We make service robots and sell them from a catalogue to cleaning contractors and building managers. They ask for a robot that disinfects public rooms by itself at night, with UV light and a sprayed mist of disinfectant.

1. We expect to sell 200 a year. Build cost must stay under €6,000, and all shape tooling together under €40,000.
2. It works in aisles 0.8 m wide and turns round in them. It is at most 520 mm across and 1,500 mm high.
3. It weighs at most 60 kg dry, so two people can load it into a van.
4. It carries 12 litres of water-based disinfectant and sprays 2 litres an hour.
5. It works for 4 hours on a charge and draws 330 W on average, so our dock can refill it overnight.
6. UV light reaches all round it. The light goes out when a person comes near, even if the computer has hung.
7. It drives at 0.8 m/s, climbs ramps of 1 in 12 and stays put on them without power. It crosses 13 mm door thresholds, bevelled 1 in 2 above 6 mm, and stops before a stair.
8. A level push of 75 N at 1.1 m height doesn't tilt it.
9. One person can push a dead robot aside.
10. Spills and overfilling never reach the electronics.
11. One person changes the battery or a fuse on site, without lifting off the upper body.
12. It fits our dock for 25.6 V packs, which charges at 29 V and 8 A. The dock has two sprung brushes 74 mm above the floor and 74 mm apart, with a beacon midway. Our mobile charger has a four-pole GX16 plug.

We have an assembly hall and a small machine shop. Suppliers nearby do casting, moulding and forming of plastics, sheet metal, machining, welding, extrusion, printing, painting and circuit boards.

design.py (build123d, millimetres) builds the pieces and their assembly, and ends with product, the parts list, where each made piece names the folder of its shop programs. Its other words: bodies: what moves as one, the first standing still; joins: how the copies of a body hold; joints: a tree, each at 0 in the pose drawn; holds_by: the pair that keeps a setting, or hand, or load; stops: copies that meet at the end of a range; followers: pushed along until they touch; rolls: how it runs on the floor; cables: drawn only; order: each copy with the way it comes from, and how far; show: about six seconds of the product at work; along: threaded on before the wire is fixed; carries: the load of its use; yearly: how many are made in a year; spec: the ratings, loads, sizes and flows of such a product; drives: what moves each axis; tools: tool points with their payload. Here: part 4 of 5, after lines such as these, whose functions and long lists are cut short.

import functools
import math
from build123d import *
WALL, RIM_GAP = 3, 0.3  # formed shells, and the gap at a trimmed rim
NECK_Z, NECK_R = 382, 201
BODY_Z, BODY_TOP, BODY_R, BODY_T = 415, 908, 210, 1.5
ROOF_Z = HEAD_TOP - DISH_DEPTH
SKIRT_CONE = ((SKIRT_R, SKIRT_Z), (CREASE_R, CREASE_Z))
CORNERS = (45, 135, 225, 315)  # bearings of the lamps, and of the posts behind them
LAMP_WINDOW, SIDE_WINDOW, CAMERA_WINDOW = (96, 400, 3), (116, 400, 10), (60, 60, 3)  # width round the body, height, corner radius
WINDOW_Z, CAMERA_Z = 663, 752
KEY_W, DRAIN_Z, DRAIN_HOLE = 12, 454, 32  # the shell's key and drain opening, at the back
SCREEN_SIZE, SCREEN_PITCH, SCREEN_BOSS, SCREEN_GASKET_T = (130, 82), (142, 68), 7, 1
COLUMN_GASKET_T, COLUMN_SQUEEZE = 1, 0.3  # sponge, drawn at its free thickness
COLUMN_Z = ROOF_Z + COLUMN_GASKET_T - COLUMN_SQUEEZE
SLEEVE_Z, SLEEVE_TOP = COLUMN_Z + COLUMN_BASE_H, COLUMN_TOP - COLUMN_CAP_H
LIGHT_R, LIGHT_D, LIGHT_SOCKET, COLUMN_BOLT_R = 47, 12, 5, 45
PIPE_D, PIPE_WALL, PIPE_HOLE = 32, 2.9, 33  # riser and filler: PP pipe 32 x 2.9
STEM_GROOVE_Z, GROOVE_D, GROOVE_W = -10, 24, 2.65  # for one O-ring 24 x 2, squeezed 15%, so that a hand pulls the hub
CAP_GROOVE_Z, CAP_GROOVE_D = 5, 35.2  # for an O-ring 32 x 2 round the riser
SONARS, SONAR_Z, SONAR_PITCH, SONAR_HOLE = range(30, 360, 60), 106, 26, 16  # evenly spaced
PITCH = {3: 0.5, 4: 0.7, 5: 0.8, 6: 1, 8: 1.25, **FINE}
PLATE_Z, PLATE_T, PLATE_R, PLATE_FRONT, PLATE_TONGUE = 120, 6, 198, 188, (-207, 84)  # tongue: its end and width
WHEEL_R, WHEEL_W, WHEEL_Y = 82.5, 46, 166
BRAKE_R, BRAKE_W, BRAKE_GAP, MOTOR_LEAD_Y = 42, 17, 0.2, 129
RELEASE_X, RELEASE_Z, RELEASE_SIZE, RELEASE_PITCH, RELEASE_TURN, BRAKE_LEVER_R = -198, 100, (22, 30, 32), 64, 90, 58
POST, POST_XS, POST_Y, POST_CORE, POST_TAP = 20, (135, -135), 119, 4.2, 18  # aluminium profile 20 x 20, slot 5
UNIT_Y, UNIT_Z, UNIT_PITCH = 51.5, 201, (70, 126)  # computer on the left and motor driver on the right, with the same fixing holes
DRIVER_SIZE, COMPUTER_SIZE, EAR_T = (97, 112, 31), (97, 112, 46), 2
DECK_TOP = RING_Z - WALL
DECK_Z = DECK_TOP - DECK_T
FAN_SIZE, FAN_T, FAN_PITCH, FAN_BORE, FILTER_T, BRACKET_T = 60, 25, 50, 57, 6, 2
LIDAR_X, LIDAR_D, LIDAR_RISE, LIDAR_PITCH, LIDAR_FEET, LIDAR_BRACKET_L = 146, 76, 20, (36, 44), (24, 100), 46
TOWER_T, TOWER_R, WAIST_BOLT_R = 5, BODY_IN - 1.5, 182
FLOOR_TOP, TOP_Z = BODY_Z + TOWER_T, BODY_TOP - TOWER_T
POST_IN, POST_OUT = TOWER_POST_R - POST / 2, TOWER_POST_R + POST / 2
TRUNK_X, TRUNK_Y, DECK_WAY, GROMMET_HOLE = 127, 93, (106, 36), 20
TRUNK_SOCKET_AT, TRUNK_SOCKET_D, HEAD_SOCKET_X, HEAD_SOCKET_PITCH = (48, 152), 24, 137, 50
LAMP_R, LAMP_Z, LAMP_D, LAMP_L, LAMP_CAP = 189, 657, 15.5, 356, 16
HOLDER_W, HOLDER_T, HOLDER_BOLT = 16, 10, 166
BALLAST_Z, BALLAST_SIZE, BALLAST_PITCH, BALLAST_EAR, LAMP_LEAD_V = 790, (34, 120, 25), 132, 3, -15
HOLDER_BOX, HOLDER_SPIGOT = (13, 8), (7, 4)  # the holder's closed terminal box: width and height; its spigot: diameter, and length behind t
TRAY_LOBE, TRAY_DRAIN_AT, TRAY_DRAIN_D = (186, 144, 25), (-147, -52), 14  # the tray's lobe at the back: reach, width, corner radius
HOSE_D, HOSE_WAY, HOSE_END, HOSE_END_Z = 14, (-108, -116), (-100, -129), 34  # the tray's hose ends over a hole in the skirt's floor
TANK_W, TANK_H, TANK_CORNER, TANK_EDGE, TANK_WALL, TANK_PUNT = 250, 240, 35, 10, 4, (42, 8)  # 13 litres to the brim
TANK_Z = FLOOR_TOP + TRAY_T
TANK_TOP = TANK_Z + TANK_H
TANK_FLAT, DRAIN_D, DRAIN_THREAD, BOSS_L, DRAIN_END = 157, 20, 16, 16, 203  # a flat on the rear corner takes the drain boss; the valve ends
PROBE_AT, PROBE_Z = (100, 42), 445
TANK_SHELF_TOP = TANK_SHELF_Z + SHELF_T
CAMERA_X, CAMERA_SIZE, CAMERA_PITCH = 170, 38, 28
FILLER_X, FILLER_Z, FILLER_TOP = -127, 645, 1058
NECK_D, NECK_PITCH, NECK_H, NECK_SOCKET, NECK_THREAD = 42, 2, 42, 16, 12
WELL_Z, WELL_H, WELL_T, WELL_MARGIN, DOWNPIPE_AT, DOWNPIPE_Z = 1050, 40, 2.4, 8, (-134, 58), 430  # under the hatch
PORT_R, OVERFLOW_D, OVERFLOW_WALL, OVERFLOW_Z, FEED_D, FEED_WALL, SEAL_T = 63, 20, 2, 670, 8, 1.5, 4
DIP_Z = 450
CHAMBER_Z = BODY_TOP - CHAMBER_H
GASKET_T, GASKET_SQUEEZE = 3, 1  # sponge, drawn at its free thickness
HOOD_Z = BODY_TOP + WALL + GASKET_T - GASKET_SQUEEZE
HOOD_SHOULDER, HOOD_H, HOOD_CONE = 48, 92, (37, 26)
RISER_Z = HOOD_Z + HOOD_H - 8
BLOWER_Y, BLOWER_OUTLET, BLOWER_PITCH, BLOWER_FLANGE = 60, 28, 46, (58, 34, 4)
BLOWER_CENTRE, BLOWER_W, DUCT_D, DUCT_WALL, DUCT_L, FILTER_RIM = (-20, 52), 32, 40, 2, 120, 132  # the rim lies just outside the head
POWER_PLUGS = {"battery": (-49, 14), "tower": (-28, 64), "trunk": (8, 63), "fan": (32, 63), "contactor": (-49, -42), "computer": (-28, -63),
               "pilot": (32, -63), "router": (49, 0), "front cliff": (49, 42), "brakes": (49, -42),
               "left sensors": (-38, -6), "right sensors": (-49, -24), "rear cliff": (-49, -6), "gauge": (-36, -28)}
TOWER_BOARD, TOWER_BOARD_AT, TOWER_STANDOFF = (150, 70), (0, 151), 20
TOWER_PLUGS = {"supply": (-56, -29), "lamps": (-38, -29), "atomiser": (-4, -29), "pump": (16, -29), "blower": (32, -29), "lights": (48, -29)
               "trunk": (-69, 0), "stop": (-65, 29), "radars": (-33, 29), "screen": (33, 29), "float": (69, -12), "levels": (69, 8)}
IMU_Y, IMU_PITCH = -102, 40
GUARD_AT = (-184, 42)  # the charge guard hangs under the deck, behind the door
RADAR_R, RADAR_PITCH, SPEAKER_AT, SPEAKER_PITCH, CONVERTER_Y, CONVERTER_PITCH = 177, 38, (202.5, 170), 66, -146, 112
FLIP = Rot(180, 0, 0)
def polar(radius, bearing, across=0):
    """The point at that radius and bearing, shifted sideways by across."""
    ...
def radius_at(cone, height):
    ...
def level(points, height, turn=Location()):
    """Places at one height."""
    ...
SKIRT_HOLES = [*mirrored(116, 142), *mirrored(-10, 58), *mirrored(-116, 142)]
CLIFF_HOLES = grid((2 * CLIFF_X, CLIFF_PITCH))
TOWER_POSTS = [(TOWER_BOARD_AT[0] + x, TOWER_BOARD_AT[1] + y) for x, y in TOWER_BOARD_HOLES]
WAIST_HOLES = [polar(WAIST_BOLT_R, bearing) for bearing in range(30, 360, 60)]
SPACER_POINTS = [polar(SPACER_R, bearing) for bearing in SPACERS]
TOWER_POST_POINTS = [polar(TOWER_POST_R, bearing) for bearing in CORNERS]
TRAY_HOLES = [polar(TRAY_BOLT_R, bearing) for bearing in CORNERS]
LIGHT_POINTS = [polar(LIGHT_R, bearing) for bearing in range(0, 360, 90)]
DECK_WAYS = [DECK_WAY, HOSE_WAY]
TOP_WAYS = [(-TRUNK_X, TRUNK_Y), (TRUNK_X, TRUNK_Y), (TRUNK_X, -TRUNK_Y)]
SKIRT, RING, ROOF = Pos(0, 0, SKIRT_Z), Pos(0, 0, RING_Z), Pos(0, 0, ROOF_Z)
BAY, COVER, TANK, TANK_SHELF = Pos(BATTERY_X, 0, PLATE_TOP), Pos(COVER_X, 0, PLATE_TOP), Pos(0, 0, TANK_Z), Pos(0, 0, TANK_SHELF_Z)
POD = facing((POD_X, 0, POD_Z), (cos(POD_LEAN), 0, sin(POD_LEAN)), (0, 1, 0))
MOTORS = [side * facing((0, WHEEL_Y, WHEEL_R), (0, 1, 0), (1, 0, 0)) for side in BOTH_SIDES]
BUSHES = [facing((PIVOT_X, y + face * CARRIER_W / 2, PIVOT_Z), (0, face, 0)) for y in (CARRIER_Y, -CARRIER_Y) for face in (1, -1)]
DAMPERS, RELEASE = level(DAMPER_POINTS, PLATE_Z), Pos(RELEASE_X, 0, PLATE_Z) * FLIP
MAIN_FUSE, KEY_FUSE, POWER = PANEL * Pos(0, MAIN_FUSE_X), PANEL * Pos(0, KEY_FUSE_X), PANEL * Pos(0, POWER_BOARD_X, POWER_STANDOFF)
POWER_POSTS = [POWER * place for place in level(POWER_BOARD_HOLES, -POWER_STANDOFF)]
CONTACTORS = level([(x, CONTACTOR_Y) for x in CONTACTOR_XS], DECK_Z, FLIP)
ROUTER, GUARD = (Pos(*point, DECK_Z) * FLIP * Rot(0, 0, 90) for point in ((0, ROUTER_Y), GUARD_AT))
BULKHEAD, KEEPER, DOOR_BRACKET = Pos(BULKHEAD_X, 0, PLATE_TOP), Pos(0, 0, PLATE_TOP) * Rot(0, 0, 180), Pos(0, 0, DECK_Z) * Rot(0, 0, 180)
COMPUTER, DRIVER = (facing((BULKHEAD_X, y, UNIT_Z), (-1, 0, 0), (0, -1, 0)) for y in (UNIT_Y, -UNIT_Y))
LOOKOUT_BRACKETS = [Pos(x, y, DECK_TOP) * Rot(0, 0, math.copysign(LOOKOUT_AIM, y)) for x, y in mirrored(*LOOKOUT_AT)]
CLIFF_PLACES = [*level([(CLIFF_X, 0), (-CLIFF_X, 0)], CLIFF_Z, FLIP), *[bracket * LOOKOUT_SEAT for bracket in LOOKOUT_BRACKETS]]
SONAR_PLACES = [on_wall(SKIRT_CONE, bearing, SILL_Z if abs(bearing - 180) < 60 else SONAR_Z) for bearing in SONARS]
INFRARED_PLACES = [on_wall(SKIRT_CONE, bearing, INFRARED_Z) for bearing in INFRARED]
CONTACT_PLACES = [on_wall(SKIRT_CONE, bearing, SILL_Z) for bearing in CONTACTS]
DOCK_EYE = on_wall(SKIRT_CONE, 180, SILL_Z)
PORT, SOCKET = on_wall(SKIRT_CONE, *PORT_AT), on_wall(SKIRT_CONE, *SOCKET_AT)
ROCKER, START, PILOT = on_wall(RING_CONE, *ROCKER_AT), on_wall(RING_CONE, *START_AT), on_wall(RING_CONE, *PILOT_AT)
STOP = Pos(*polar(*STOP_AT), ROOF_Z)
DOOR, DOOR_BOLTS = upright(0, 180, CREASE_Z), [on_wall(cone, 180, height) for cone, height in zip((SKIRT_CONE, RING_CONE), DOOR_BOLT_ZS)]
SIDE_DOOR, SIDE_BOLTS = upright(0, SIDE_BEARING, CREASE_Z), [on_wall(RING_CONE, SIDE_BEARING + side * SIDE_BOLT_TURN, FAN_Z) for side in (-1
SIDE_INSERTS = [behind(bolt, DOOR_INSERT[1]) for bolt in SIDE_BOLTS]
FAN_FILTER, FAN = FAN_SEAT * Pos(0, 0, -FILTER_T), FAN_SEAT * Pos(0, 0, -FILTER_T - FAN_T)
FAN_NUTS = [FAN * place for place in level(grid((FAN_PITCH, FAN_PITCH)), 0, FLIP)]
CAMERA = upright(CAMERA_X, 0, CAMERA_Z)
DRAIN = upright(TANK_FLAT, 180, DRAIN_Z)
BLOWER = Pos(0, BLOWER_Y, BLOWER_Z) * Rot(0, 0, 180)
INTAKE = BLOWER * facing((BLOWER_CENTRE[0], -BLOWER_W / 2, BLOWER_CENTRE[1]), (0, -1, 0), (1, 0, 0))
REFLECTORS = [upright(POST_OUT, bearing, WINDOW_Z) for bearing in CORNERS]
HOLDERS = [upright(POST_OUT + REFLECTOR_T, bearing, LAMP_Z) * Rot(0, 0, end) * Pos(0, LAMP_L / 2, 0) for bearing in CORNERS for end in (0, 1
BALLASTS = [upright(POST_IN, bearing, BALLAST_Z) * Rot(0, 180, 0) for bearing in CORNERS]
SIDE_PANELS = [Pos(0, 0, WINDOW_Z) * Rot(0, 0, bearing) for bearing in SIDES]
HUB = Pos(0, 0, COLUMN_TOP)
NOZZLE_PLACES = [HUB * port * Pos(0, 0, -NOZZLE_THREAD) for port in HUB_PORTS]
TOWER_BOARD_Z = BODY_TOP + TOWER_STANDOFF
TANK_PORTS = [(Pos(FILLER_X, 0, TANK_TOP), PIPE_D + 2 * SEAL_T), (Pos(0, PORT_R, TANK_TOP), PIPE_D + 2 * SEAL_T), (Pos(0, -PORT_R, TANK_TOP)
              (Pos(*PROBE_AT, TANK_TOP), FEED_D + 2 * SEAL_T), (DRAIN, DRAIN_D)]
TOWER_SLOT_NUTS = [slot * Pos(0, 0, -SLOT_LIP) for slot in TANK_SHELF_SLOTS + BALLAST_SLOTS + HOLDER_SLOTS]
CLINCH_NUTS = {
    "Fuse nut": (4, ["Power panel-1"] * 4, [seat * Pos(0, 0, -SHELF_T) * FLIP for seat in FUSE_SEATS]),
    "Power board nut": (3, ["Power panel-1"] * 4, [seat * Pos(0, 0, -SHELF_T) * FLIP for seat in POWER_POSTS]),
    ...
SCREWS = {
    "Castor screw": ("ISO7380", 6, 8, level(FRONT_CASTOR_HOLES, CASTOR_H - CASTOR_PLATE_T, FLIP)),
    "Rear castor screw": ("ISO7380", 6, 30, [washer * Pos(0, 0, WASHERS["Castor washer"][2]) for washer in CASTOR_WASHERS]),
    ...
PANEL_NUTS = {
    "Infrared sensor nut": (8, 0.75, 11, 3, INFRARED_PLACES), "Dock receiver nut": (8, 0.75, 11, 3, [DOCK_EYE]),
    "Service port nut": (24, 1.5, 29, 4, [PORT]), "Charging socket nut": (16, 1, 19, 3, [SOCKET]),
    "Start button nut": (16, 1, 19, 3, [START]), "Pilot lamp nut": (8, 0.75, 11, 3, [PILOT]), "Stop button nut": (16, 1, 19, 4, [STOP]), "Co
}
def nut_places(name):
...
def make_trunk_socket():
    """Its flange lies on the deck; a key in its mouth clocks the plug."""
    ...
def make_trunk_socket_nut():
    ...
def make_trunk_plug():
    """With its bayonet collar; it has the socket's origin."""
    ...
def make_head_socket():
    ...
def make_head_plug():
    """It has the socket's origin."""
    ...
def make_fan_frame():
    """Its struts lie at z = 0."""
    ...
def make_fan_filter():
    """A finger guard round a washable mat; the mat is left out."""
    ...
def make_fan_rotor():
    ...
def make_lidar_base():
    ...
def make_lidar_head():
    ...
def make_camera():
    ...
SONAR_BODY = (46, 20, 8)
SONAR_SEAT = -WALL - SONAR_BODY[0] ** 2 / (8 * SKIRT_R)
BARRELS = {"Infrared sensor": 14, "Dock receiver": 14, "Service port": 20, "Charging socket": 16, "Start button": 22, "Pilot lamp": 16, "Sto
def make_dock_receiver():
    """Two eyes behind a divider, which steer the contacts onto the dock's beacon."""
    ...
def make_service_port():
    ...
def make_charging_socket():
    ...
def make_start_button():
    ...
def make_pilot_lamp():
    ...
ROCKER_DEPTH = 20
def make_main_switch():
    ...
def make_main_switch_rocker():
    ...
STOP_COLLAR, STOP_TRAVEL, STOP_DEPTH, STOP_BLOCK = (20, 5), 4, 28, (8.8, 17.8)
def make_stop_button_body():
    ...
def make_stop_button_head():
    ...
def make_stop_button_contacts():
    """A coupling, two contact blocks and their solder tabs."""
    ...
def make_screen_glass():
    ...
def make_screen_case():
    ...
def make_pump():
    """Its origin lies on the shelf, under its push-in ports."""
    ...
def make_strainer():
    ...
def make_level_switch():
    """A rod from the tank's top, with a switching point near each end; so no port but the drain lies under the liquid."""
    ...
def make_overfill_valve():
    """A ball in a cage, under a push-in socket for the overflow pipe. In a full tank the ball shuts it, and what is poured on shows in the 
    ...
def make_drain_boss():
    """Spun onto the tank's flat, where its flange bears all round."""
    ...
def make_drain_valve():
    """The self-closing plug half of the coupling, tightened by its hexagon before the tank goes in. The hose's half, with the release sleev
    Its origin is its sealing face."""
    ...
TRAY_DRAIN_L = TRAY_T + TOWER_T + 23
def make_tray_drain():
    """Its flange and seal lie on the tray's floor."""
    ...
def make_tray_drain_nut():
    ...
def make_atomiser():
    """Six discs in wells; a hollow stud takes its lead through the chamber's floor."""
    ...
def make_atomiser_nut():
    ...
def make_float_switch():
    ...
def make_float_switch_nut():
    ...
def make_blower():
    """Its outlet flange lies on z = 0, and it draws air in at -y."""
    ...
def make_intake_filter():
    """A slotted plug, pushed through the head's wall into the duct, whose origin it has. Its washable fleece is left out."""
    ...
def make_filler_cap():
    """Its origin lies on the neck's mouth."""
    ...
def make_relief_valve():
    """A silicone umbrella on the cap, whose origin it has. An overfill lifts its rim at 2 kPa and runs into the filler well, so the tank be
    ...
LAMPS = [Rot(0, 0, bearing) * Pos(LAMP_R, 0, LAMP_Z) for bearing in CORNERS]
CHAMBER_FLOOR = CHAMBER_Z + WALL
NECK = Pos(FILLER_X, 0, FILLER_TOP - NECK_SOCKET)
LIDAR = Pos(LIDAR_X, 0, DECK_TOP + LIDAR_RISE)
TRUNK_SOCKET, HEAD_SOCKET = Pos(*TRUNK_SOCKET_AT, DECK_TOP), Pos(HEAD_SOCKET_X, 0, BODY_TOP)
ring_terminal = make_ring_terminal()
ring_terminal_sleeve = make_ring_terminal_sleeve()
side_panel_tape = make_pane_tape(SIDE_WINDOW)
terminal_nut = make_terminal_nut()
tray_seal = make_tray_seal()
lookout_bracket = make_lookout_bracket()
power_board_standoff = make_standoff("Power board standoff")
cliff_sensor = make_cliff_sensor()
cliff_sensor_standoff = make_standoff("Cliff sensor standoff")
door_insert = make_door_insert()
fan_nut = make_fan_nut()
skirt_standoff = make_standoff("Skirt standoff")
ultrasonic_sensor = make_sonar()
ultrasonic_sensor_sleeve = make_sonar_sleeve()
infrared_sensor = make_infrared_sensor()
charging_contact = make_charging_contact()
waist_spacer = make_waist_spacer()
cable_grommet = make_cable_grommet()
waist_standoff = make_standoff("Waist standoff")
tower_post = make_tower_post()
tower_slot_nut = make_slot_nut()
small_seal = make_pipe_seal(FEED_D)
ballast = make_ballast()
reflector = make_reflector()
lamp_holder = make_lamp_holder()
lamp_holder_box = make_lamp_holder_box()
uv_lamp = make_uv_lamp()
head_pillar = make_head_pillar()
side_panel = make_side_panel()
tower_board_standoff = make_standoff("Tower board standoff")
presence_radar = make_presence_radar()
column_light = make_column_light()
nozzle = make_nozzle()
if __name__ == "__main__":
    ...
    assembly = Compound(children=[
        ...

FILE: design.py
        *[at * power_board_standoff for at in POWER_POSTS],  # Power board standoff
        POWER * make_power_board(),  # Power board-1
        BULKHEAD * make_bulkhead(),  # Bulkhead-1
        DRIVER * make_motor_driver(),  # Motor driver-1
        COMPUTER * make_computer(),  # Computer-1
        *[at * cliff_sensor for at in CLIFF_PLACES],  # Cliff sensor
        *[at * cliff_sensor_standoff for at in level(CLIFF_HOLES, PLATE_Z, FLIP)],  # Cliff sensor standoff
        *[at * lookout_bracket for at in LOOKOUT_BRACKETS],  # Lookout bracket
        *[at * skirt_standoff for at in level(SKIRT_HOLES, PLATE_Z, FLIP)],  # Skirt standoff
        SKIRT * make_skirt(),  # Skirt-1
        *[at * ultrasonic_sensor for at in SONAR_PLACES],  # Ultrasonic sensor
        *[at * ultrasonic_sensor_sleeve for at in SONAR_PLACES],  # Ultrasonic sensor sleeve
        *[at * infrared_sensor for at in INFRARED_PLACES],  # Infrared sensor
        DOCK_EYE * make_dock_receiver(),  # Dock receiver-1
        PORT * make_service_port(),  # Service port-1
        SOCKET * make_charging_socket(),  # Charging socket-1
        *[at * charging_contact for at in CONTACT_PLACES],  # Charging contact
        *[at * ring_terminal for at in LUG_PLACES],  # Ring terminal
        *[at * ring_terminal_sleeve for at in LUG_PLACES],  # Ring terminal sleeve
        *[at * terminal_nut for at in LUG_NUTS],  # Terminal nut
        Pos(0, 0, DECK_Z) * make_deck(),  # Deck-1
        TRUNK_SOCKET * make_trunk_socket(),  # Trunk socket-1
        Pos(*TRUNK_SOCKET_AT, DECK_Z) * FLIP * make_trunk_socket_nut(),  # Trunk socket nut-1
        TRUNK_SOCKET * make_trunk_plug(),  # Trunk plug-1
        *[at * waist_spacer for at in level(SPACER_POINTS, DECK_TOP)],  # Waist spacer
        SIDE_DOOR * make_side_door(),  # Side door-1
        *[at * door_insert for at in SIDE_INSERTS],  # Door insert
        FAN_FILTER * make_fan_filter(),  # Fan filter-1
        FAN * make_fan_frame(),  # Fan frame-1
        FAN * make_fan_rotor(),  # Fan rotor-1
        *[at * fan_nut for at in FAN_NUTS],  # Fan nut
        Pos(LIDAR_X, 0, DECK_TOP) * make_lidar_bracket(),  # Lidar bracket-1
        LIDAR * make_lidar_base(),  # Lidar base-1
        LIDAR * make_lidar_head(),  # Lidar head-1
        Pos(0, IMU_Y, DECK_TOP) * make_inertial_sensor(),  # Inertial sensor-1
        RING * make_base_ring(),  # Base ring-1
        RING * make_window_seal(),  # Window seal-1
        ROCKER * make_main_switch(),  # Main switch-1
        ROCKER * make_main_switch_rocker(),  # Main switch rocker-1
        START * make_start_button(),  # Start button-1
        PILOT * make_pilot_lamp(),  # Pilot lamp-1
        *[at * cable_grommet for at in level(DECK_WAYS, DECK_TOP) + level(TOP_WAYS[:1], FLOOR_TOP) + level(TOP_WAYS, BODY_TOP)],  # Cable grommet
        Pos(0, 0, BODY_Z) * make_tower_floor(),  # Tower floor-1
        *[at * waist_standoff for at in level(WAIST_HOLES, BODY_Z, FLIP)],  # Waist standoff
        Pos(0, 0, NECK_Z) * make_waist_ring(),  # Waist ring-1
        Pos(0, 0, NECK_Z) * make_waist_window(),  # Waist window-1
        DOOR_BRACKET * make_door_bracket(),  # Door bracket-1
        DOOR * make_service_door(),  # Service door-1
        *[at * tower_post for at in level(TOWER_POST_POINTS, FLOOR_TOP, Rot(0, 0, 45))],  # Tower post
        *[at * tower_slot_nut for at in TOWER_SLOT_NUTS],  # Tower slot nut
        Pos(0, 0, FLOOR_TOP) * make_drip_tray(),  # Drip tray-1
        *[at * tray_seal for at in level(TRAY_HOLES, TANK_Z)],  # Tray seal
        Pos(*TRAY_DRAIN_AT, TANK_Z) * make_tray_drain(),  # Tray drain-1
        Pos(*TRAY_DRAIN_AT, BODY_Z) * FLIP * make_tray_drain_nut(),  # Tray drain nut-1
        TANK * make_tank(),  # Tank-1
        TANK_PORTS[0][0] * make_pipe_seal(PIPE_D),  # Filler seal-1
        TANK_PORTS[1][0] * make_pipe_seal(PIPE_D),  # Overflow seal-1
        TANK_PORTS[1][0] * make_overfill_valve(),  # Overfill valve-1
        *[at * small_seal for at in [TANK_PORTS[2][0], TANK_PORTS[3][0]]],  # Small seal
        TANK_PORTS[3][0] * make_level_switch(),  # Level switch-1
        DRAIN * make_drain_boss(),  # Drain boss-1
        DRAIN * Pos(0, 0, BOSS_L) * make_drain_valve(),  # Drain valve-1
        Pos(0, -PORT_R, DIP_TOP) * FLIP * make_dip_pipe(),  # Dip pipe-1
        Pos(0, -PORT_R, DIP_Z) * make_strainer(),  # Strainer-1
        TANK_SHELF * make_tank_shelf(),  # Tank shelf-1
        Pos(0, -PORT_R, TANK_SHELF_TOP) * make_pump(),  # Pump-1
        CAMERA * make_camera(),  # Camera-1
        *[at * ballast for at in BALLASTS],  # Ballast
        *[at * reflector for at in REFLECTORS],  # Reflector
        *[at * lamp_holder for at in HOLDERS],  # Lamp holder
        *[at * lamp_holder_box for at in HOLDERS],  # Lamp holder box
        *[at * uv_lamp for at in LAMPS],  # UV lamp
        Pos(0, 0, TOP_Z) * make_top_plate(),  # Top plate-1
        *[at * head_pillar for at in level(TOWER_POST_POINTS, BODY_TOP)],  # Head pillar
        Pos(0, 0, CHAMBER_Z) * make_mist_chamber(),  # Mist chamber-1
        Pos(0, PORT_R, OVERFLOW_Z) * make_overflow_pipe(),  # Overflow pipe-1
        Pos(0, -PORT_R, FEED_Z) * make_feed_pipe(),  # Feed pipe-1
        Pos(0, 0, CHAMBER_FLOOR) * make_atomiser(),  # Atomiser-1
        Pos(0, 0, CHAMBER_Z) * FLIP * make_atomiser_nut(),  # Atomiser nut-1
        Pos(PORT_R, 0, CHAMBER_FLOOR) * make_float_switch(),  # Float switch-1
        Pos(PORT_R, 0, CHAMBER_Z) * FLIP * make_float_switch_nut(),  # Float switch nut-1
        Pos(0, 0, BODY_TOP + WALL - GASKET_SQUEEZE / 2) * make_chamber_gasket(),  # Chamber gasket-1
        Pos(0, 0, HOOD_Z) * make_mist_hood(),  # Mist hood-1
        Pos(0, 0, RISER_Z) * make_riser(),  # Riser-1
        Pos(0, BLOWER_Y, HOOD_Z + HOOD_SHOULDER - GASKET_SQUEEZE / 2) * make_blower_gasket(),  # Blower gasket-1
        BLOWER * make_blower(),  # Blower-1
        INTAKE * make_intake_duct(),  # Intake duct-1
        INTAKE * make_intake_filter(),  # Intake filter-1
        Pos(FILLER_X, 0, TOP_Z) * FLIP * make_pipe_seal(PIPE_D, TOWER_T),  # Filler guide-1
        Pos(FILLER_X, 0, FILLER_Z) * make_filler_pipe(),  # Filler pipe-1
        NECK * make_filler_neck(),  # Filler neck-1
        NECK * Pos(0, 0, NECK_H) * make_filler_cap(),  # Filler cap-1
        NECK * Pos(0, 0, NECK_H) * make_relief_valve(),  # Relief valve-1
        Pos(0, 0, WELL_Z) * make_filler_well(),  # Filler well-1
        Pos(*DOWNPIPE_AT, DOWNPIPE_Z) * make_downpipe(),  # Downpipe-1
        Pos(0, 0, BODY_Z) * make_body_shell(),  # Body shell-1
        *[at * side_panel_tape for at in SIDE_PANELS],  # Side panel tape
        *[at * side_panel for at in SIDE_PANELS],  # Side panel
        Pos(0, 0, CAMERA_Z) * make_pane_tape(CAMERA_WINDOW),  # Camera window tape-1
        Pos(0, 0, CAMERA_Z) * make_camera_window(),  # Camera window-1
        Pos(0, 0, BODY_TOP) * make_seam_ring(),  # Seam ring-1

        *[at * tower_board_standoff for at in level(TOWER_POSTS, BODY_TOP)],  # Tower board standoff
        Pos(*TOWER_BOARD_AT, TOWER_BOARD_Z) * make_tower_board(),  # Tower board-1
        Pos(0, CONVERTER_Y, BODY_TOP) * make_atomiser_driver(),  # Atomiser driver-1
        *[at * presence_radar for at in [Rot(0, 0, bearing) * Pos(RADAR_R, 0, BODY_TOP) for bearing in CORNERS]],  # Presence radar
        Rot(0, 0, SPEAKER_AT[0]) * Pos(SPEAKER_AT[1], 0, BODY_TOP) * make_speaker(),  # Speaker-1
        HEAD_SOCKET * make_head_socket(),  # Head socket-1
        HEAD_SOCKET * make_head_plug(),  # Head plug-1
        ROOF * make_head_shell(),  # Head shell-1
        *[at * tray_seal for at in level(TOWER_POST_POINTS, ROOF_Z)],  # Head seal
        POD * make_screen_pod(),  # Screen pod-1
        POD * Pos(0, 0, -WALL - SCREEN_GASKET_T) * make_screen_gasket(),  # Screen gasket-1
        POD * make_screen_glass(),  # Screen glass-1
        POD * make_screen_case(),  # Screen case-1
        STOP * make_stop_button_body(),  # Stop button body-1
        STOP * make_stop_button_head(),  # Stop button head-1
        STOP * make_stop_button_contacts(),  # Stop button contacts-1
        ROOF * Pos(0, 0, -2 * WALL) * make_hatch_ledge(),  # Hatch ledge-1
        ROOF * Pos(0, 0, -WALL) * make_filler_hatch(),  # Filler hatch-1
        Pos(0, 0, COLUMN_Z - COLUMN_GASKET_T) * make_column_gasket(),  # Column gasket-1
        Pos(0, 0, COLUMN_Z) * make_column_base(),  # Column base-1
        Pos(0, 0, SLEEVE_Z) * make_column_sleeve(),  # Column sleeve-1
        HUB * FLIP * make_column_cap(),  # Column cap-1
        HUB * Pos(0, 0, -CAP_GROOVE_Z) * make_o_ring(PIPE_D),  # Column O-ring-1
        *[at * column_light for at in level(LIGHT_POINTS, ROOF_Z)],  # Column light
        HUB * make_nozzle_hub(),  # Nozzle hub-1
        HUB * Pos(0, 0, STEM_GROOVE_Z) * make_o_ring(GROOVE_D),  # Hub O-ring-1
        *[at * nozzle for at in NOZZLE_PLACES],  # Nozzle
        *[at * make_panel_nut("Infrared sensor nut") for at in nut_places("Infrared sensor nut")],  # Infrared sensor nut
        *[at * make_panel_nut("Dock receiver nut") for at in nut_places("Dock receiver nut")],  # Dock receiver nut
        *[at * make_panel_nut("Service port nut") for at in nut_places("Service port nut")],  # Service port nut
        *[at * make_panel_nut("Charging socket nut") for at in nut_places("Charging socket nut")],  # Charging socket nut
        *[at * make_panel_nut("Start button nut") for at in nut_places("Start button nut")],  # Start button nut
        *[at * make_panel_nut("Pilot lamp nut") for at in nut_places("Pilot lamp nut")],  # Pilot lamp nut
        *[at * make_panel_nut("Stop button nut") for at in nut_places("Stop button nut")],  # Stop button nut
        *[at * make_panel_nut("Contact nut") for at in nut_places("Contact nut")],  # Contact nut
        *[at * make_clinch_nut("Fuse nut") for at in CLINCH_NUTS["Fuse nut"][2]],  # Fuse nut
        *[at * make_clinch_nut("Power board nut") for at in CLINCH_NUTS["Power board nut"][2]],  # Power board nut
        *[at * make_clinch_nut("Bulkhead nut") for at in CLINCH_NUTS["Bulkhead nut"][2]],  # Bulkhead nut
        *[at * make_clinch_nut("Lookout nut") for at in CLINCH_NUTS["Lookout nut"][2]],  # Lookout nut
        *[at * make_clinch_nut("Pump nut") for at in CLINCH_NUTS["Pump nut"][2]],  # Pump nut
        *[at * make_clinch_nut("Door nut") for at in CLINCH_NUTS["Door nut"][2]],  # Door nut
        *[at * make_screw("Charge guard screw") for at in SCREWS["Charge guard screw"][3]],  # Charge guard screw
        *[at * make_screw("Door bracket screw") for at in SCREWS["Door bracket screw"][3]],  # Door bracket screw
        *[at * make_screw("Door screw") for at in SCREWS["Door screw"][3]],  # Door screw
        *[at * make_screw("Castor screw") for at in SCREWS["Castor screw"][3]],  # Castor screw
        *[at * make_screw("Axle screw") for at in SCREWS["Axle screw"][3]],  # Axle screw
        *[at * make_screw("Rear castor screw") for at in SCREWS["Rear castor screw"][3]],  # Rear castor screw
        *[at * make_screw("Shaft screw") for at in SCREWS["Shaft screw"][3]],  # Shaft screw
        *[at * make_screw("Base post screw") for at in SCREWS["Base post screw"][3]],  # Base post screw
        *[at * make_screw("Arm screw") for at in SCREWS["Arm screw"][3]],  # Arm screw
        *[at * make_screw("Pivot screw") for at in SCREWS["Pivot screw"][3]],  # Pivot screw
        *[at * make_screw("Brake release screw") for at in SCREWS["Brake release screw"][3]],  # Brake release screw
        *[at * make_screw("Cover screw") for at in SCREWS["Cover screw"][3]],  # Cover screw
        *[at * make_screw("Battery stop screw") for at in SCREWS["Battery stop screw"][3]],  # Battery stop screw
        *[at * make_screw("Bulkhead screw") for at in SCREWS["Bulkhead screw"][3]],  # Bulkhead screw
        *[at * make_screw("Lookout screw") for at in SCREWS["Lookout screw"][3]],  # Lookout screw
        *[at * make_screw("Switchgear screw") for at in SCREWS["Switchgear screw"][3]],  # Switchgear screw
        *[at * make_screw("Power board screw") for at in SCREWS["Power board screw"][3]],  # Power board screw
        *[at * make_screw("Driver screw") for at in SCREWS["Driver screw"][3]],  # Driver screw
        *[at * make_screw("Computer screw") for at in SCREWS["Computer screw"][3]],  # Computer screw
        *[at * make_screw("Cliff sensor screw") for at in SCREWS["Cliff sensor screw"][3]],  # Cliff sensor screw
        *[at * make_screw("Skirt screw") for at in SCREWS["Skirt screw"][3]],  # Skirt screw
        *[at * make_screw("Spacer screw") for at in SCREWS["Spacer screw"][3]],  # Spacer screw
        *[at * make_screw("Fan screw") for at in SCREWS["Fan screw"][3]],  # Fan screw
        *[at * make_screw("Side door screw") for at in SCREWS["Side door screw"][3]],  # Side door screw
        *[at * make_screw("Power panel screw") for at in SCREWS["Power panel screw"][3]],  # Power panel screw
        *[at * make_screw("Fuse screw") for at in SCREWS["Fuse screw"][3]],  # Fuse screw
        *[at * make_screw("Lidar screw") for at in SCREWS["Lidar screw"][3]],  # Lidar screw
        *[at * make_screw("Deck unit screw") for at in SCREWS["Deck unit screw"][3]],  # Deck unit screw
        *[at * make_screw("Base ring screw") for at in SCREWS["Base ring screw"][3]],  # Base ring screw
        *[at * make_screw("Deck screw") for at in SCREWS["Deck screw"][3]],  # Deck screw
        *[at * make_screw("Tower post screw") for at in SCREWS["Tower post screw"][3]],  # Tower post screw
        *[at * make_screw("Waist screw") for at in SCREWS["Waist screw"][3]],  # Waist screw
        *[at * make_screw("Tower screw") for at in SCREWS["Tower screw"][3]],  # Tower screw
        *[at * make_screw("Tray screw") for at in SCREWS["Tray screw"][3]],  # Tray screw
        *[at * make_screw("Tank shelf screw") for at in SCREWS["Tank shelf screw"][3]],  # Tank shelf screw
        *[at * make_screw("Pump screw") for at in SCREWS["Pump screw"][3]],  # Pump screw
        *[at * make_screw("Camera screw") for at in SCREWS["Camera screw"][3]],  # Camera screw
        *[at * make_screw("Ballast screw") for at in SCREWS["Ballast screw"][3]],  # Ballast screw
        *[at * make_screw("Lamp holder screw") for at in SCREWS["Lamp holder screw"][3]],  # Lamp holder screw
        *[at * make_screw("Blower screw") for at in SCREWS["Blower screw"][3]],  # Blower screw
        *[at * make_screw("Hood screw") for at in SCREWS["Hood screw"][3]],  # Hood screw
        *[at * make_screw("Seam ring screw") for at in SCREWS["Seam ring screw"][3]],  # Seam ring screw
        *[at * make_screw("Tower board screw") for at in SCREWS["Tower board screw"][3]],  # Tower board screw
        *[at * make_screw("Radar screw") for at in SCREWS["Radar screw"][3]],  # Radar screw
        *[at * make_screw("Head unit screw") for at in SCREWS["Head unit screw"][3]],  # Head unit screw
        *[at * make_screw("Screen screw") for at in SCREWS["Screen screw"][3]],  # Screen screw
        *[at * make_screw("Column screw") for at in SCREWS["Column screw"][3]],  # Column screw
        *[at * make_screw("Head screw") for at in SCREWS["Head screw"][3]],  # Head screw
    ])


# ================================================================ cables
def cable(d, colour, *corners, start="frame"):
    """A cable through the corners, with an arc of up to five diameters' radius at each."""
    points = [Vector(corner) for corner in corners]
    ways = [(b - a).normalized() for a, b in zip(points, points[1:])]
    wanted = [0, *[5 * d * math.tan(math.radians(a.get_angle(b)) / 2) for a, b in zip(ways, ways[1:])], 0]
    room = [min(1, (b - a).length / max(u + v, 1)) for a, b, u, v in zip(points, points[1:], wanted, wanted[1:])]
    through = [(points[0], ways[0])]
    for k in range(1, len(ways)):
        cut = wanted[k] * min(room[k - 1], room[k])
        through += [(points[k] - ways[k - 1] * cut, ways[k - 1]), (points[k] + ways[k] * cut, ways[k])]
    through.append((points[-1], ways[-1]))
    kept = [step for step, following in zip(through, through[1:]) if (step[0] - following[0]).length > 1] + through[-1:]
    return {"d": d, "finish": colour + " rubber", "through": [["frame" if k else start, [round(v, 2) for v in point], [round(v, 4) for v in way]] for k, (point, way) in enumerate(kept)]}


def spot(place, x=0, y=0, z=0):
    return tuple((place * Pos(x, y, z)).position)


def out_of(place, depth, run, x=0):
    """The first two corners of a lead that leaves the back of a part."""
    return [spot(place, x, 0, -depth), spot(place, x, 0, -depth - run)]


def off(place, point, way, run):
    """The first two corners of a lead that leaves a part at that point of it, and runs that way."""
    return [spot(place, *point), spot(place, *(Vector(point) + run * Vector(way)))]


def into(place, point, way, run):
    return off(place, point, way, run)[::-1]


def power_plug(name, run, aside=0):
    """The first two corners of a cable that leaves a plug of the power board."""
    x, y = POWER_PLUGS[name]
    return off(POWER, (x + aside, y, PLUG_H), UP, run)


def power_terminal(name, way, run, aside=0):
    x, y = POWER_PLUGS[name]
    return off(POWER, (x, y + aside, TERMINAL_H), way, run)


def case_end(place, size, end, across, height, run):
    """The first two corners of a lead that leaves one end of a case."""
    return off(place, (end * size[0] / 2, across, height), (end, 0, 0), run)


def battery_side(x, height, y):
    return [(x, BATTERY_PLUG[0] + BATTERY_PLUG[2][1] / 2, height), (x, y, height)]


def battery_plug(x, y, height):
    return [(x, y, BATTERY_PLUG[1] + BATTERY_PLUG[2][2] / 2), (x, y, height)]


def down_to(size, x, y, height):
    """The last two corners of a cable that comes down into the computer or the motor driver."""
    return [(x, y, height), (x, y, UNIT_Z + size[1] / 2)]


def under_trunk(lane, height):
    """The last two corners of a cable that comes up into the trunk's socket."""
    return in_way(TRUNK_SOCKET_AT, *lane, height, DECK_TOP - TRUNK_BARREL)


def trunk_loop(lane, height, reach, top):
    """From the trunk's plug, in a loop under the tower's floor, and up the rear left post."""
    start, rise = in_way(TRUNK_SOCKET_AT, *lane, DECK_TOP + TRUNK_PLUG_H, height), in_way(TRUNK_WAY, lane[1], lane[0], height, top)
    return [*start, (start[0][0], reach, height), (rise[0][0], reach, height), *rise]


def into_head_socket(across, side, run=30):
    return [spot(HEAD_SOCKET, across, side * (HEAD_SOCKET_SIZE[1] / 2 + y), 14) for y in (run, 0)]


def head_loop(across):
    """From the head's plug: slack for a lift of 190, where 140 frees the riser."""
    return [spot(HEAD_SOCKET, across, y, HEAD_SOCKET_SIZE[2] + HEAD_PLUG_SIZE[2] + z) for y, z in ((0, 0), (0, 24), (-80, 24), (-80, 58), (70, 58), (70, 96))]


def light_lead(k, across):
    return [(*polar(LIGHT_R, 90 * k, across), z) for z in (ROOF_Z, 1072)]


def tower_plug(name, height, aside=0):
    x, y = (TOWER_BOARD_AT[k] + TOWER_PLUGS[name][k] for k in (0, 1))
    return [(x + aside, y, TOWER_BOARD_Z + PLUG_H), (x + aside, y, height)]


def tower_terminal(name, run):
    x, y = (TOWER_BOARD_AT[k] + TOWER_PLUGS[name][k] for k in (0, 1))
    return [(x, y, TOWER_BOARD_Z + TERMINAL_H), (x, y - run, TOWER_BOARD_Z + TERMINAL_H)]


def sonar_link(first, second, end):
    """Along the skirt's wall from one ultrasonic sensor to the next; end is 1 where the bearing rises."""
    a, b, depth = SONAR_PLACES[first], SONAR_PLACES[second], SONAR_SEAT - 6
    heights = [(share, a.position.Z + (b.position.Z - a.position.Z) * share) for share in (0.3, 0.5, 0.7)]
    between = [(*polar(radius_at(SKIRT_CONE, z) - 7.5, SONARS[first] + 60 * end * share), z) for share, z in heights]
    return cable(3, "grey", *[spot(a, end * (SONAR_BODY[0] / 2 + run), 0, depth) for run in (0, 8)], *between, *[spot(b, -end * (SONAR_BODY[0] / 2 + run), 0, depth) for run in (8, 0)])


def sonar_top(k, across, run):
    return [spot(SONAR_PLACES[k], across, SONAR_BODY[1] / 2 + y, SONAR_SEAT - 6) for y in (run, 0)]


def ballast_end(bearing, across, height):
    """The last two corners of a supply lead that goes into a ballast's top."""
    point = polar(POST_IN - 16, bearing, across)
    return [(*point, height), (*point, BALLAST_Z + BALLAST_SIZE[1] / 2)]


def lamp_lead(bearing, end):
    """Double insulated. It stays behind the reflector, and ends in the holder's spigot."""
    z, spigot = LAMP_Z + end * (LAMP_L + HOLDER_T) / 2, POST_OUT - HOLDER_SPIGOT[1]
    corners = [(POST_IN, z)] if end > 0 else [(POST_IN, BALLAST_Z - 50), ((POST_IN + spigot) / 2, BALLAST_Z - 50), ((POST_IN + spigot) / 2, z)]
    return cable(2.4, "white", *[(*polar(radius, bearing, end * LAMP_LEAD_V), height) for radius, height in (*corners, (spigot, z))])


def radar_top(bearing, across):
    point = polar(RADAR_R, bearing, across)
    return [(*point, BODY_TOP + RADAR_SIZE[2]), (*point, BODY_TOP + RADAR_SIZE[2] + 16)]


def in_way(way, dx, dy, *heights):
    """Corners of a cable that passes a grommet beside others."""
    return [(way[0] + dx, way[1] + dy, height) for height in heights]


UP, DOWN, FORWARD, BACK, LEFT, RIGHT = (0, 0, 1), (0, 0, -1), (1, 0, 0), (-1, 0, 0), (0, 1, 0), (0, -1, 0)
PLUG_H, TERMINAL_H, PAIR = 7, 6, (("red", -1.25), ("black", 1.25))
TRUNK_WAY, FRONT_WAY, ATOMISER_WAY = TOP_WAYS
POWER_LANE, CONTROL_LANE, CAMERA_LANE = (-3.5, 0), (3, -3.5), (3, 3.5)  # side by side in the trunk
MAIN_CONTACTOR, DRIVE_CONTACTOR = CONTACTORS
CABLES = [
    # Battery, fuse, contactors, motor driver and motors. All run beside or over the battery, and leave its way to the door free
    cable(5, "red", *battery_side(-187, 219, 107), (-137, 155, 178), (-122, 153, 175), *reversed(case_end(MAIN_FUSE, FUSE_SIZE, -1, 0, 13, 12))),
    cable(5, "red", *case_end(MAIN_FUSE, FUSE_SIZE, 1, -4, 13, 16), (-94, -100, 278), *reversed(case_end(MAIN_CONTACTOR, CONTACTOR_SIZE, -1, 8, 20, 6))),
    cable(5, "red", *[spot(place, end * CONTACTOR_SIZE[0] / 2, 8, 20) for place, end in zip(CONTACTORS, (1, -1))]),
    cable(5, "red", *case_end(DRIVE_CONTACTOR, CONTACTOR_SIZE, 1, 8, 20, 9), (88, -88, 286), *down_to(DRIVER_SIZE, 128, -76, 268)),
    cable(5, "black", *battery_plug(-184, 73, 278), (-74, 40, 288), *down_to(DRIVER_SIZE, 128, -60, 276)),
    cable(6, "black", (0, MOTOR_LEAD_Y, WHEEL_R + BRAKE_R), (0, MOTOR_LEAD_Y, 160), (49, 130, 167), (103, 142, 168), (149, 135, 188), (165, 87, 227), (166, 34, 260), (146, -6, 281),
          *down_to(DRIVER_SIZE, 128, -20, 268), start="left bogie"),
    cable(6, "black", (0, -MOTOR_LEAD_Y, WHEEL_R + BRAKE_R), (0, -MOTOR_LEAD_Y, 150), (-22, -MOTOR_LEAD_Y, 205), (7, -117, 248), (106, -94, 287), *down_to(DRIVER_SIZE, 128, -90, 271), start="right bogie"),
    cable(3, "grey", *reversed(down_to(DRIVER_SIZE, 138, -10, 270)), *down_to(COMPUTER_SIZE, 138, 12, 270)),
    cable(2.5, "blue", *power_plug("brakes", 6), (17, 138, 287), (102, 137, 280), (115, 88, 277), *down_to(DRIVER_SIZE, 120, -36, 265)),
    cable(2.5, "grey", *off(RELEASE, (0, RELEASE_SIZE[1] / 2, 14), LEFT, 25), (-169, -115, 125), (-118, -150, 149), (124, -152, 258), (150, -126, 274), (144, -66, 277), *down_to(DRIVER_SIZE, 138, -46, 263)),
    # Bowden cables from the brake release, between the rear castors
    *[cable(5, "black", *off(lever, (BRAKE_LEVER_R, 0, BRAKE_W + CABLE_STOP_L), UP, 42), (-66, side * 36, 90), (-90, side * 13, 97), *into(RELEASE, (RELEASE_SIZE[0] / 2, -side * 6, PLATE_Z - RELEASE_Z), FORWARD, 66))
      for side, lever in zip((1, -1), BRAKE_LEVERS)],
    # Power board
    cable(4, "red", *case_end(MAIN_CONTACTOR, CONTACTOR_SIZE, 1, -9, 12, 6), (37, -71, 290), (102, 82, 274), (111, 107, 255), (98, 122, 165), *reversed(power_terminal("battery", BACK, 15, 2.5))),
    cable(4, "black", *battery_side(-183, 226, 110), (-162, 131, 209), (-100, 136, 169), (24, 123, 162), *reversed(power_terminal("battery", BACK, 6, -2.5))),
    cable(3, "grey", *battery_side(-189, 232, 101), (-165, 137, 218), (-103, 162, 193), *reversed(power_plug("gauge", 7))),
    cable(2.5, "blue", *power_plug("contactor", 7), (-68, 138, 211), (-82, 122, 278), (-73, 90, 282), (28, -87, 280), *into(DRIVE_CONTACTOR, (0, -CONTACTOR_SIZE[1] / 2, 14), RIGHT, 11)),
    cable(4, "black", *power_plug("computer", 7), (-12, 146, 212), (100, 135, 262), (110, 92, 272), *down_to(COMPUTER_SIZE, 108, 80, 264)),
    cable(2.5, "black", *power_plug("router", 8), (97, 136, 276), (111, 93, 285), (94, -107, 292), *into(ROUTER, (-12, -ROUTER_SIZE[1] / 2, 14), RIGHT, 24)),
    cable(2.5, "black", *power_plug("fan", 43), (60, 202, 192), (26, 208, 183), *into(FAN, (0, -FAN_SIZE / 2, 8), RIGHT, 6)),
    # Controls, ports and charging
    cable(2, "red", *case_end(MAIN_FUSE, FUSE_SIZE, 1, 9, 8, 6), (-76, 117, 269), (-68, 118, 209), *reversed(case_end(KEY_FUSE, KEY_FUSE_SIZE, -1, 0, 10, 6))),
    cable(2, "red", *case_end(KEY_FUSE, KEY_FUSE_SIZE, 1, 0, 10, 6), (-78, 110, 283), (-77, 103, 288), (127, -14, 283), *reversed(out_of(ROCKER, ROCKER_DEPTH, 6, 5))),
    cable(2, "blue", *out_of(ROCKER, ROCKER_DEPTH, 6, -5), (146, -57, 275), (75, -89, 279), (47, -101, 277), *reversed(case_end(MAIN_CONTACTOR, CONTACTOR_SIZE, 1, -9, 24, 6))),
    cable(2, "black", *case_end(MAIN_CONTACTOR, CONTACTOR_SIZE, -1, -9, 14, 37), (-180, 16, 279), *reversed(battery_plug(-181, 65, 243))),
    cable(3.5, "grey", *power_plug("pilot", 11), (135, 139, 267), (149, 130, 265), (191, 22, 245), *reversed(out_of(PILOT, BARRELS["Pilot lamp"], 6))),
    cable(2.5, "grey", *out_of(START, BARRELS["Start button"], 6), (145, 23, 275), *down_to(COMPUTER_SIZE, 138, 24, 270)),
    cable(4, "blue", *off(ROUTER, (-2, -ROUTER_SIZE[1] / 2, 14), RIGHT, 31), (88, -160, 279), *down_to(COMPUTER_SIZE, 108, 14, 269)),
    cable(4, "blue", *out_of(PORT, BARRELS["Service port"], 9), (168, 25, 270), (151, 34, 279), *down_to(COMPUTER_SIZE, 138, 40, 270)),
    cable(4, "orange", *out_of(SOCKET, BARRELS["Charging socket"], 7), (189, 6, 110), (194, -10, 132), (196, -18, 229), (167, 6, 292), (-87, 16, 289), *into(GUARD, (8, -GUARD_SIZE[1] / 2, 10), RIGHT, 9)),
    cable(4, "red", *off(LUG_PLACES[0], (LUG_REACH, 0, LUG_BARREL / 2), FORWARD, 6), (-191, 79, 88), (-183, 98, 123), (-174, 110, 209), (-187, 99, 273), *reversed(case_end(GUARD, GUARD_SIZE, -1, 6, 12, 28))),
    cable(4, "black", *off(LUG_PLACES[1], (LUG_REACH, 0, LUG_BARREL / 2), FORWARD, 6), (-193, -80, 88), (-189, -103, 135), (-184, -100, 272), *reversed(case_end(GUARD, GUARD_SIZE, 1, 0, 12, 113))),
    cable(4, "orange", *battery_plug(-185, GUARD_AT[1], DECK_Z - GUARD_SIZE[2])),
    cable(2.5, "grey", *off(GUARD, (-8, -GUARD_SIZE[1] / 2, 10), RIGHT, 9), (-80, 52, 291), (101, 57, 286), *down_to(COMPUTER_SIZE, 120, 58, 278)),
    # Sensors of the base
    cable(3, "black", (LIDAR_X - LIDAR_D / 2, 0, 332), (97, 0, 332), *down_to(COMPUTER_SIZE, DECK_WAY[0] - 3, DECK_WAY[1] + 3, 319)),
    cable(3, "black", (0, IMU_Y, DECK_TOP + IMU_SIZE[2]), (0, IMU_Y, 327), *down_to(COMPUTER_SIZE, DECK_WAY[0] - 3, DECK_WAY[1] - 3, 317)),
    cable(3, "grey", *power_plug("left sensors", 8), (-109, 165, 197), *sonar_top(2, -16, 58)),
    cable(3, "grey", *power_plug("right sensors", 9), (-66, 142, 200), (-79, 137, 264), (-102, 116, 281), (-159, -96, 275), (-166, -111, 256), *sonar_top(3, 16, 94)),
    *[sonar_link(first, first + end, end) for first, end in ((2, -1), (1, -1), (3, 1), (4, 1))],
    *[cable(3, "grey", *out_of(place, BARRELS["Infrared sensor"], 16), *sonar_top(k, 0, 16)) for place, k in zip(INFRARED_PLACES, (0, 5))],
    cable(3, "grey", *off(SONAR_PLACES[2], (SONAR_BODY[0] / 2, -5, SONAR_SEAT - 6), FORWARD, 6), (-187, 21, 76), (-189, 6, 77), *reversed(out_of(DOCK_EYE, BARRELS["Dock receiver"], 6))),
    cable(3, "grey", *power_plug("rear cliff", 7), (-68, 157, 186), (-159, 127, 130), (-174, 98, 113), (-176, 8, 76), *into(CLIFF_PLACES[1], (4, 0, 0), DOWN, 6)),
    cable(3, "grey", *power_plug("front cliff", 10, 3), (82, 144, 275), (152, 131, 224), (189, 67, 156), (192, 27, 113), *into(CLIFF_PLACES[0], (0, 0, 0), DOWN, 6)),
    cable(3, "grey", *power_plug("front cliff", 9, -0.5), (101, 133, 283), (119, 99, 281), *in_way(DECK_WAY, 3, 3, 287, 306), *into(CLIFF_PLACES[2], (0, CLIFF_SIZE[1] / 2, 12), LEFT, 24)),
    cable(3, "grey", *power_plug("front cliff", 10, -4), (101, 134, 272), (111, 97, 275), *in_way(DECK_WAY, 3, -3, 273, 304), (102, -1, 324), (112, -62, 316),
          *into(CLIFF_PLACES[3], (0, -CLIFF_SIZE[1] / 2, 12), RIGHT, 22)),
    # The trunk, through its plug and up the rear left post: switched power, control, camera
    cable(7, "orange", *power_terminal("tower", LEFT, 18), (118, 148, 226), (56, 159, 250), *under_trunk(POWER_LANE, 265)),
    cable(5, "grey", *power_plug("trunk", 18), *under_trunk(CONTROL_LANE, 271)),
    cable(4, "black", *reversed(down_to(COMPUTER_SIZE, 120, 90, 269)), (122, 142, 272), (89, 160, 256), *under_trunk(CAMERA_LANE, 271)),
    cable(7, "orange", *trunk_loop(POWER_LANE, 383, 40, TOWER_BOARD_Z + TERMINAL_H), *reversed(tower_terminal("supply", 29))),
    cable(5, "grey", *trunk_loop(CONTROL_LANE, 367, 48, 975), (-85, 88, 985), *reversed(tower_plug("trunk", 985))),
    cable(4, "black", *trunk_loop(CAMERA_LANE, 374, 55, 708), (-40, 95, 708), (20, 105, 708), (125, 0, CAMERA_Z), (CAMERA_X, 0, CAMERA_Z)),
    # Lamps
    cable(4, "white", *tower_terminal("lamps", 21), (10, 101, 922), (70, 92, 930), *in_way(FRONT_WAY, -3, -3, 930, 880), *ballast_end(45, -11, 872)),
    *[cable(4, "white", *reversed(ballast_end(a, u, height)), *ballast_end(b, v, height)) for a, u, b, v, height in ((45, 11, 135, -11, 872), (45, 0, 315, 11, 884), (315, -11, 225, 11, 872))],
    *[lamp_lead(bearing, end) for bearing in CORNERS for end in (1, -1)],
    # Mist
    cable(4, "orange", *tower_terminal("atomiser", 20), (-4, 102, 972), (80, 88, 972), (76, -100, 978), (72, -156, 925), (CONVERTER_SIZE[0] / 2, -156, 925)),
    cable(5, "black", (CONVERTER_SIZE[0] / 2, -130, 930), (80, -130, 930), (92, -92, 935), *in_way(ATOMISER_WAY, 0, 0, 935, 785), (95, -45, 780), (0, 0, 778), (0, 0, CHAMBER_FLOOR - 14)),
    cable(3, "black", *tower_plug("pump", 955), (100, 95, 955), *in_way(FRONT_WAY, 2, -4, 950, 770), (100, 40, 765), (55, 15, 715), (19, 15, 715)),
    cable(3, "black", *tower_plug("blower", 980), (76, 96, 980), *[spot(BLOWER, BLOWER_CENTRE[0] - x, 0, BLOWER_CENTRE[1]) for x in (56, 37)]),
    *[cable(1.5, colour, *tower_plug("float", 947 + u, u), (92, 99, 944 + u), *in_way(FRONT_WAY, u - 2, 4, 942 + u, 795 + u), (105, 45, 790 + u), (PORT_R + u, 0, 788 + u), (PORT_R + u, 0, CHAMBER_FLOOR - 14))
      for colour, u in PAIR],
    cable(3, "grey", *tower_plug("levels", 964), (90, 92, 964), *in_way(FRONT_WAY, 3, 1, 960, 740), *in_way(PROBE_AT, 0, 0, 705, TANK_TOP + 14)),
    # Hoses: the drain's pickup, which lies on the tank's floor, and the drip tray's way out
    cable(6, "white", spot(DRAIN, z=BOSS_L - 12), (-135, 0, DRAIN_Z), *[(x, 0, TANK_Z + TANK_WALL + 3.2) for x in (-110, -80)]),
    cable(HOSE_D, "white", *in_way(TRAY_DRAIN_AT, 0, 0, TANK_Z - TRAY_DRAIN_L, 354), *in_way(HOSE_WAY, 0, 0, 341, 250), *in_way(HOSE_END, 0, 0, 170, HOSE_END_Z)),
    # Head: from the board and the speaker to its socket, and from its plug to lights, screen and stop button
    cable(3, "black", *tower_plug("lights", 968), (108, 72, 968), *into_head_socket(-7, 1)),
    cable(4, "grey", *tower_plug("screen", 980), (100, 92, 980), (137, 66, 962), *into_head_socket(0, 1)),
    cable(5, "yellow", *tower_plug("stop", 988), (85, 110, 988), (144, 78, 972), *into_head_socket(7, 1)),
    cable(2.5, "black", *reversed(into_head_socket(-7, -1)), (100, -70, 990), (40, -120, 1000), (-100, -88, 1000), *[(*polar(SPEAKER_AT[1], SPEAKER_AT[0]), z) for z in (1000, BODY_TOP + SPEAKER_SIZE[2])]),
    cable(2.5, "black", *head_loop(-7), *reversed(light_lead(0, -1.3))),
    *[cable(2.5, "black", *light_lead(k, 1.3), *reversed(light_lead(k + 1, -1.3))) for k in range(3)],
    cable(4, "grey", *head_loop(0), (150, 40, 1050), *reversed(out_of(POD, 18.7, 22, 20))),
    cable(5, "yellow", *head_loop(7), (70, 105, 1050), (-45, 112, 1044), (-68, 111, 1032), *into(STOP, (0, 0, -STOP_DEPTH - 3), DOWN, 32)),
    *[cable(3, "grey", *tower_plug("radars", height, across / 5), *reversed(radar_top(bearing, across))) for height, bearing, across in ((956, 135, -8), (988, 45, 8))],
    *[cable(3, "grey", *radar_top(a, -8), (*polar(RADAR_R + 6, a - 45), BODY_TOP + 50), *reversed(radar_top(a - 90, 8))) for a in (45, -45)],
]


# ================================================================ product
def made(name, material, finish, **more):
    return {name: {"folder": name.lower().replace(" ", "_"), "material": material, "finish": finish, **more}}


def bought(name, sold_as, material=None, finish=None, grams=None, threads=None):
    entry = {"bought": sold_as, "material": material, "finish": finish, "grams": grams, "threads": threads}
    return {name: {word: value for word, value in entry.items() if value}}


def male(d, low, high, pitch=None):
    return {"male": True, "d": d, "pitch": pitch or PITCH[d], "from": [0, 0, low], "to": [0, 0, high]}


def female(d, low, high, pitch=None, at=(0, 0)):
    return {"male": False, "d": d, "pitch": pitch or PITCH[d], "from": [*at, low], "to": [*at, high]}


def in_wall(name, use, sold_as, material, finish, grams):
    """A part that goes through a shell's wall, and its nut."""
    thread, pitch, flats, height, _ = PANEL_NUTS[use + " nut"]
    return {**bought(name, sold_as, material, finish, grams, [male(thread, -BARRELS[use], 0, pitch)]),
            **bought(use + " nut", f"panel nut M{thread} x {pitch}", "brass", "nickel", round(0.0085 * height * (0.87 * flats ** 2 - 0.79 * thread ** 2), 1), [female(thread, 0, height, pitch)])}


def standoff(use, metal):
    thread, length, stud, _ = STANDOFFS[use]
    return bought(use, f"hexagon standoff M{thread} x {length}, male-female, {metal}", metal, "nickel", round(0.017 * thread ** 2 * length, 1),
                  [male(thread, -stud, 0), female(thread, length - min(length - 1.5, 2.5 * thread), length)])


def each(name, count, first=1):
    return [f"{name}-{k}" for k in range(first, first + count)]


def put(copies, way=(0, 0, 1), travel=40, **more):
    return {"put": [copies] if isinstance(copies, str) else copies, "from": [round(v, 5) for v in way], "travel": travel, **more}


def outward(place, sign=1):
    return tuple(sign * Plane(place).z_dir)


def along_axes(name, places, sign=1, travel=30, first=1):
    """Steps that bring each copy in along its own z axis; those of one direction go together."""
    steps = {}
    for copy, place in zip(each(name, len(places), first), places):
        steps.setdefault(tuple(round(v, 5) + 0 for v in outward(place, sign)), []).append(copy)
    return [put(copies, way, travel) for way, copies in steps.items()]


def screwed(use, first=1, count=None):
    _, _, length, places = SCREWS[use]
    return along_axes(use, places[first - 1:][:count], 1, length + 2, first)


def through_wall(name, places, nut, travel=25):
    return [*along_axes(name, places, 1, travel), *along_axes(nut, nut_places(nut), 1, travel)]


def round_corner(copy, place, travel, height):
    """It comes from above or below, and then along its own z axis."""
    return {"put": [copy], "path": [[round(travel * v, 3) for v in outward(place)], [0, 0, height]]}

def group(name, steps, way=(0, 0, 1), travel=40):
    return [{"group": name, "steps": steps}, put("@" + name, way, travel)]


def posts_with_nuts(name, points, nut, nut_list, length, travel):
    """Each post takes its slot nuts from its end, the lowest first, each set to its height by a gauge."""
    steps = []
    for k, point in enumerate(points, 1):
        own = sorted((place.position.Z, n) for n, place in enumerate(nut_list, 1) if math.dist(point, tuple(place.position)[:2]) < POST)
        steps += group(f"{name} {k}".lower(), [{"put": [f"{name}-{k}"]}, *[put(f"{nut}-{n}", UP, length) for _, n in own]], UP, travel)
    return steps


WHITE, HUB_MOTOR, CASTOR = "#e9e7e2", "6.5 inch brushless hub motor 24 V 150 W, direct drive, 5 N m rated, 12 N m peak, 27 slots, 30 poles of N35SH, with Hall sensors, 1024-line encoder and spring-applied brake 4 N m 8 W with a hand release", "swivel castor, top plate 60 x 60, 75 x 22 rubber, 100 high, 60 kg"
LIDAR_UNIT, SONAR_UNIT, FAN_UNIT = "360 degree lidar scanner, 30 m, 5 V 2.5 W", "ultrasonic range sensor 40 kHz, 5 V 0.2 W, RS-485, in a rubber sleeve", "axial fan 60 x 60 x 25, 24 V 2 W, 38 m3/h"
STOP_UNIT, ROCKER_UNIT, SCREEN_UNIT = "emergency stop button 16 mm, 30 mm head, twist release, 2 NC, IP65 with its panel seal", "rectangular rocker switch 31 x 25, 2-pole, 16 A", "5 inch touchscreen module with audio output, 12 V 3 W"
LUG_UNIT, TAPE = "crimp ring terminal M6, blue, 1.5-2.5 mm2", "double-sided acrylic foam tape, 9 x 1"
TRUNK_UNIT, HEAD_UNIT = "circular bayonet connector, 2 poles 20 A and 12 poles 3 A, panel socket and plug", "keyed latching connector, 14 poles 3 A, socket and plug"
DAMPER_UNIT = "hydraulic plunger damper M14 x 1.5, stroke 12.5, plain rod, 1 N s/mm, with a return spring of 3 N"
RELEASE_UNIT = "quarter-turn locking release for two Bowden cables, stroke 6, with a microswitch 24 V 1 A"
HOLDER_UNIT, CAP_UNIT = "lamp holder G5, twist lock, closed, with rear lead entry", "relief screw cap M42 x 2 with an umbrella valve, opens at 2 kPa, vent 1.5"
ALUMINIUM, BLACK = "aluminium 5052-H32", "black plastic"
SIDE_NAMES = ("left", "right")
WETTED = dict.fromkeys(("Tray screw", "Blower screw", "Hood screw", "Head screw"), {"material": "stainless steel 316", "finish": "stainless steel"})


def stator_parts(k):
    return [f"Hub motor stator-{k}", f"Hub motor core-{k}", f"Hub motor winding-{k}", f"Hub motor encoder-{k}", f"Hub motor brake-{k}", f"Brake lever-{k}", f"Brake cable stop-{k}", *each("Bearing inner ring", 2, 2 * k - 1)]


def rotor_parts(k):
    return [f"Hub motor rotor-{k}", f"Hub motor yoke-{k}", f"Hub motor magnets-{k}", f"Hub motor cover-{k}", f"Hub motor brake disc-{k}", f"Tyre-{k}", *each("Bearing outer ring", 2, 2 * k - 1)]


def bogie_parts(k):
    four = 4 * k - 3
    return [f"Wheel carrier-{k}", *each("Pivot bush", 2, 2 * k - 1), f"Axle cap-{k}", *each("Axle screw", 4, four), *stator_parts(k),
            f"Castor arm-{k}", *each("Arm screw", 4, four), f"Castor plate-{k}", *each("Castor screw", 4, four)]


def bogie(k):
    """The carrier goes onto its journal and gets its washer."""
    side, four = outward(MOTORS[k - 1]), 4 * k - 3
    return [*group(f"{SIDE_NAMES[k - 1]} carrier", [{"put": [f"Wheel carrier-{k}"]}, *along_axes("Pivot bush", BUSHES[2 * k - 2:2 * k], 1, 15, 2 * k - 1)], side, 45),
            put(f"Pivot washer-{k}", side, 10), *screwed("Pivot screw", k, 1), put(stator_parts(k) + rotor_parts(k), side, 40), put(f"Axle cap-{k}", DOWN, 10), *screwed("Axle screw", four, 4),
            put(f"Castor arm-{k}", UP, 80), *screwed("Arm screw", four, 4), *castors(k), *screwed("Castor screw", four, 4)]


def castors(*numbers):
    return [put([f"Castor plate-{k}", f"Castor fork-{k}", f"Castor wheel-{k}"], DOWN) for k in numbers]


def lookout(k):
    under = outward(CLIFF_PLACES[k + 1])
    return group(f"lookout {k}", [{"put": [f"Lookout bracket-{k}"]}, put(each("Lookout nut", 2, 2 * k - 1), [-v for v in under], 10),
                                  put(f"Cliff sensor-{k + 2}", under, 20), *screwed("Cliff sensor screw", 2 * k + 3, 2)])


product = {
    "name": "UV disinfection spraying robot",
    "yearly": 200,
    "pieces": {
        **made("Base plate", "mild steel S235", "black paint"),
        **made("Bogie shaft", "stainless steel 303", "stainless steel"),
        **made("Wheel carrier", "aluminium 6061-T6", "aluminium"),
        **made("Axle cap", "mild steel S235", "zinc steel"),
        **made("Castor arm", "mild steel S235", "black paint"),
        **made("Shaft block", "aluminium 6061-T6", "aluminium"),
        **made("Castor block", "aluminium 6061-T6", "aluminium"),
        **made("Base post", "aluminium 6063-T6", "aluminium"),
        **made("Battery mat", "ABS", BLACK),
        **made("Pressure pad", "foam", "dark grey foam"),
        **made("Battery cover", "steel DC01", "zinc steel"),
        **made("Battery stop", "steel DC01", "zinc steel"),
        **made("Battery keeper", "steel DC01", "zinc steel"),
        **made("Bulkhead", ALUMINIUM, "aluminium"),
        **made("Power board", "FR4", "green"),
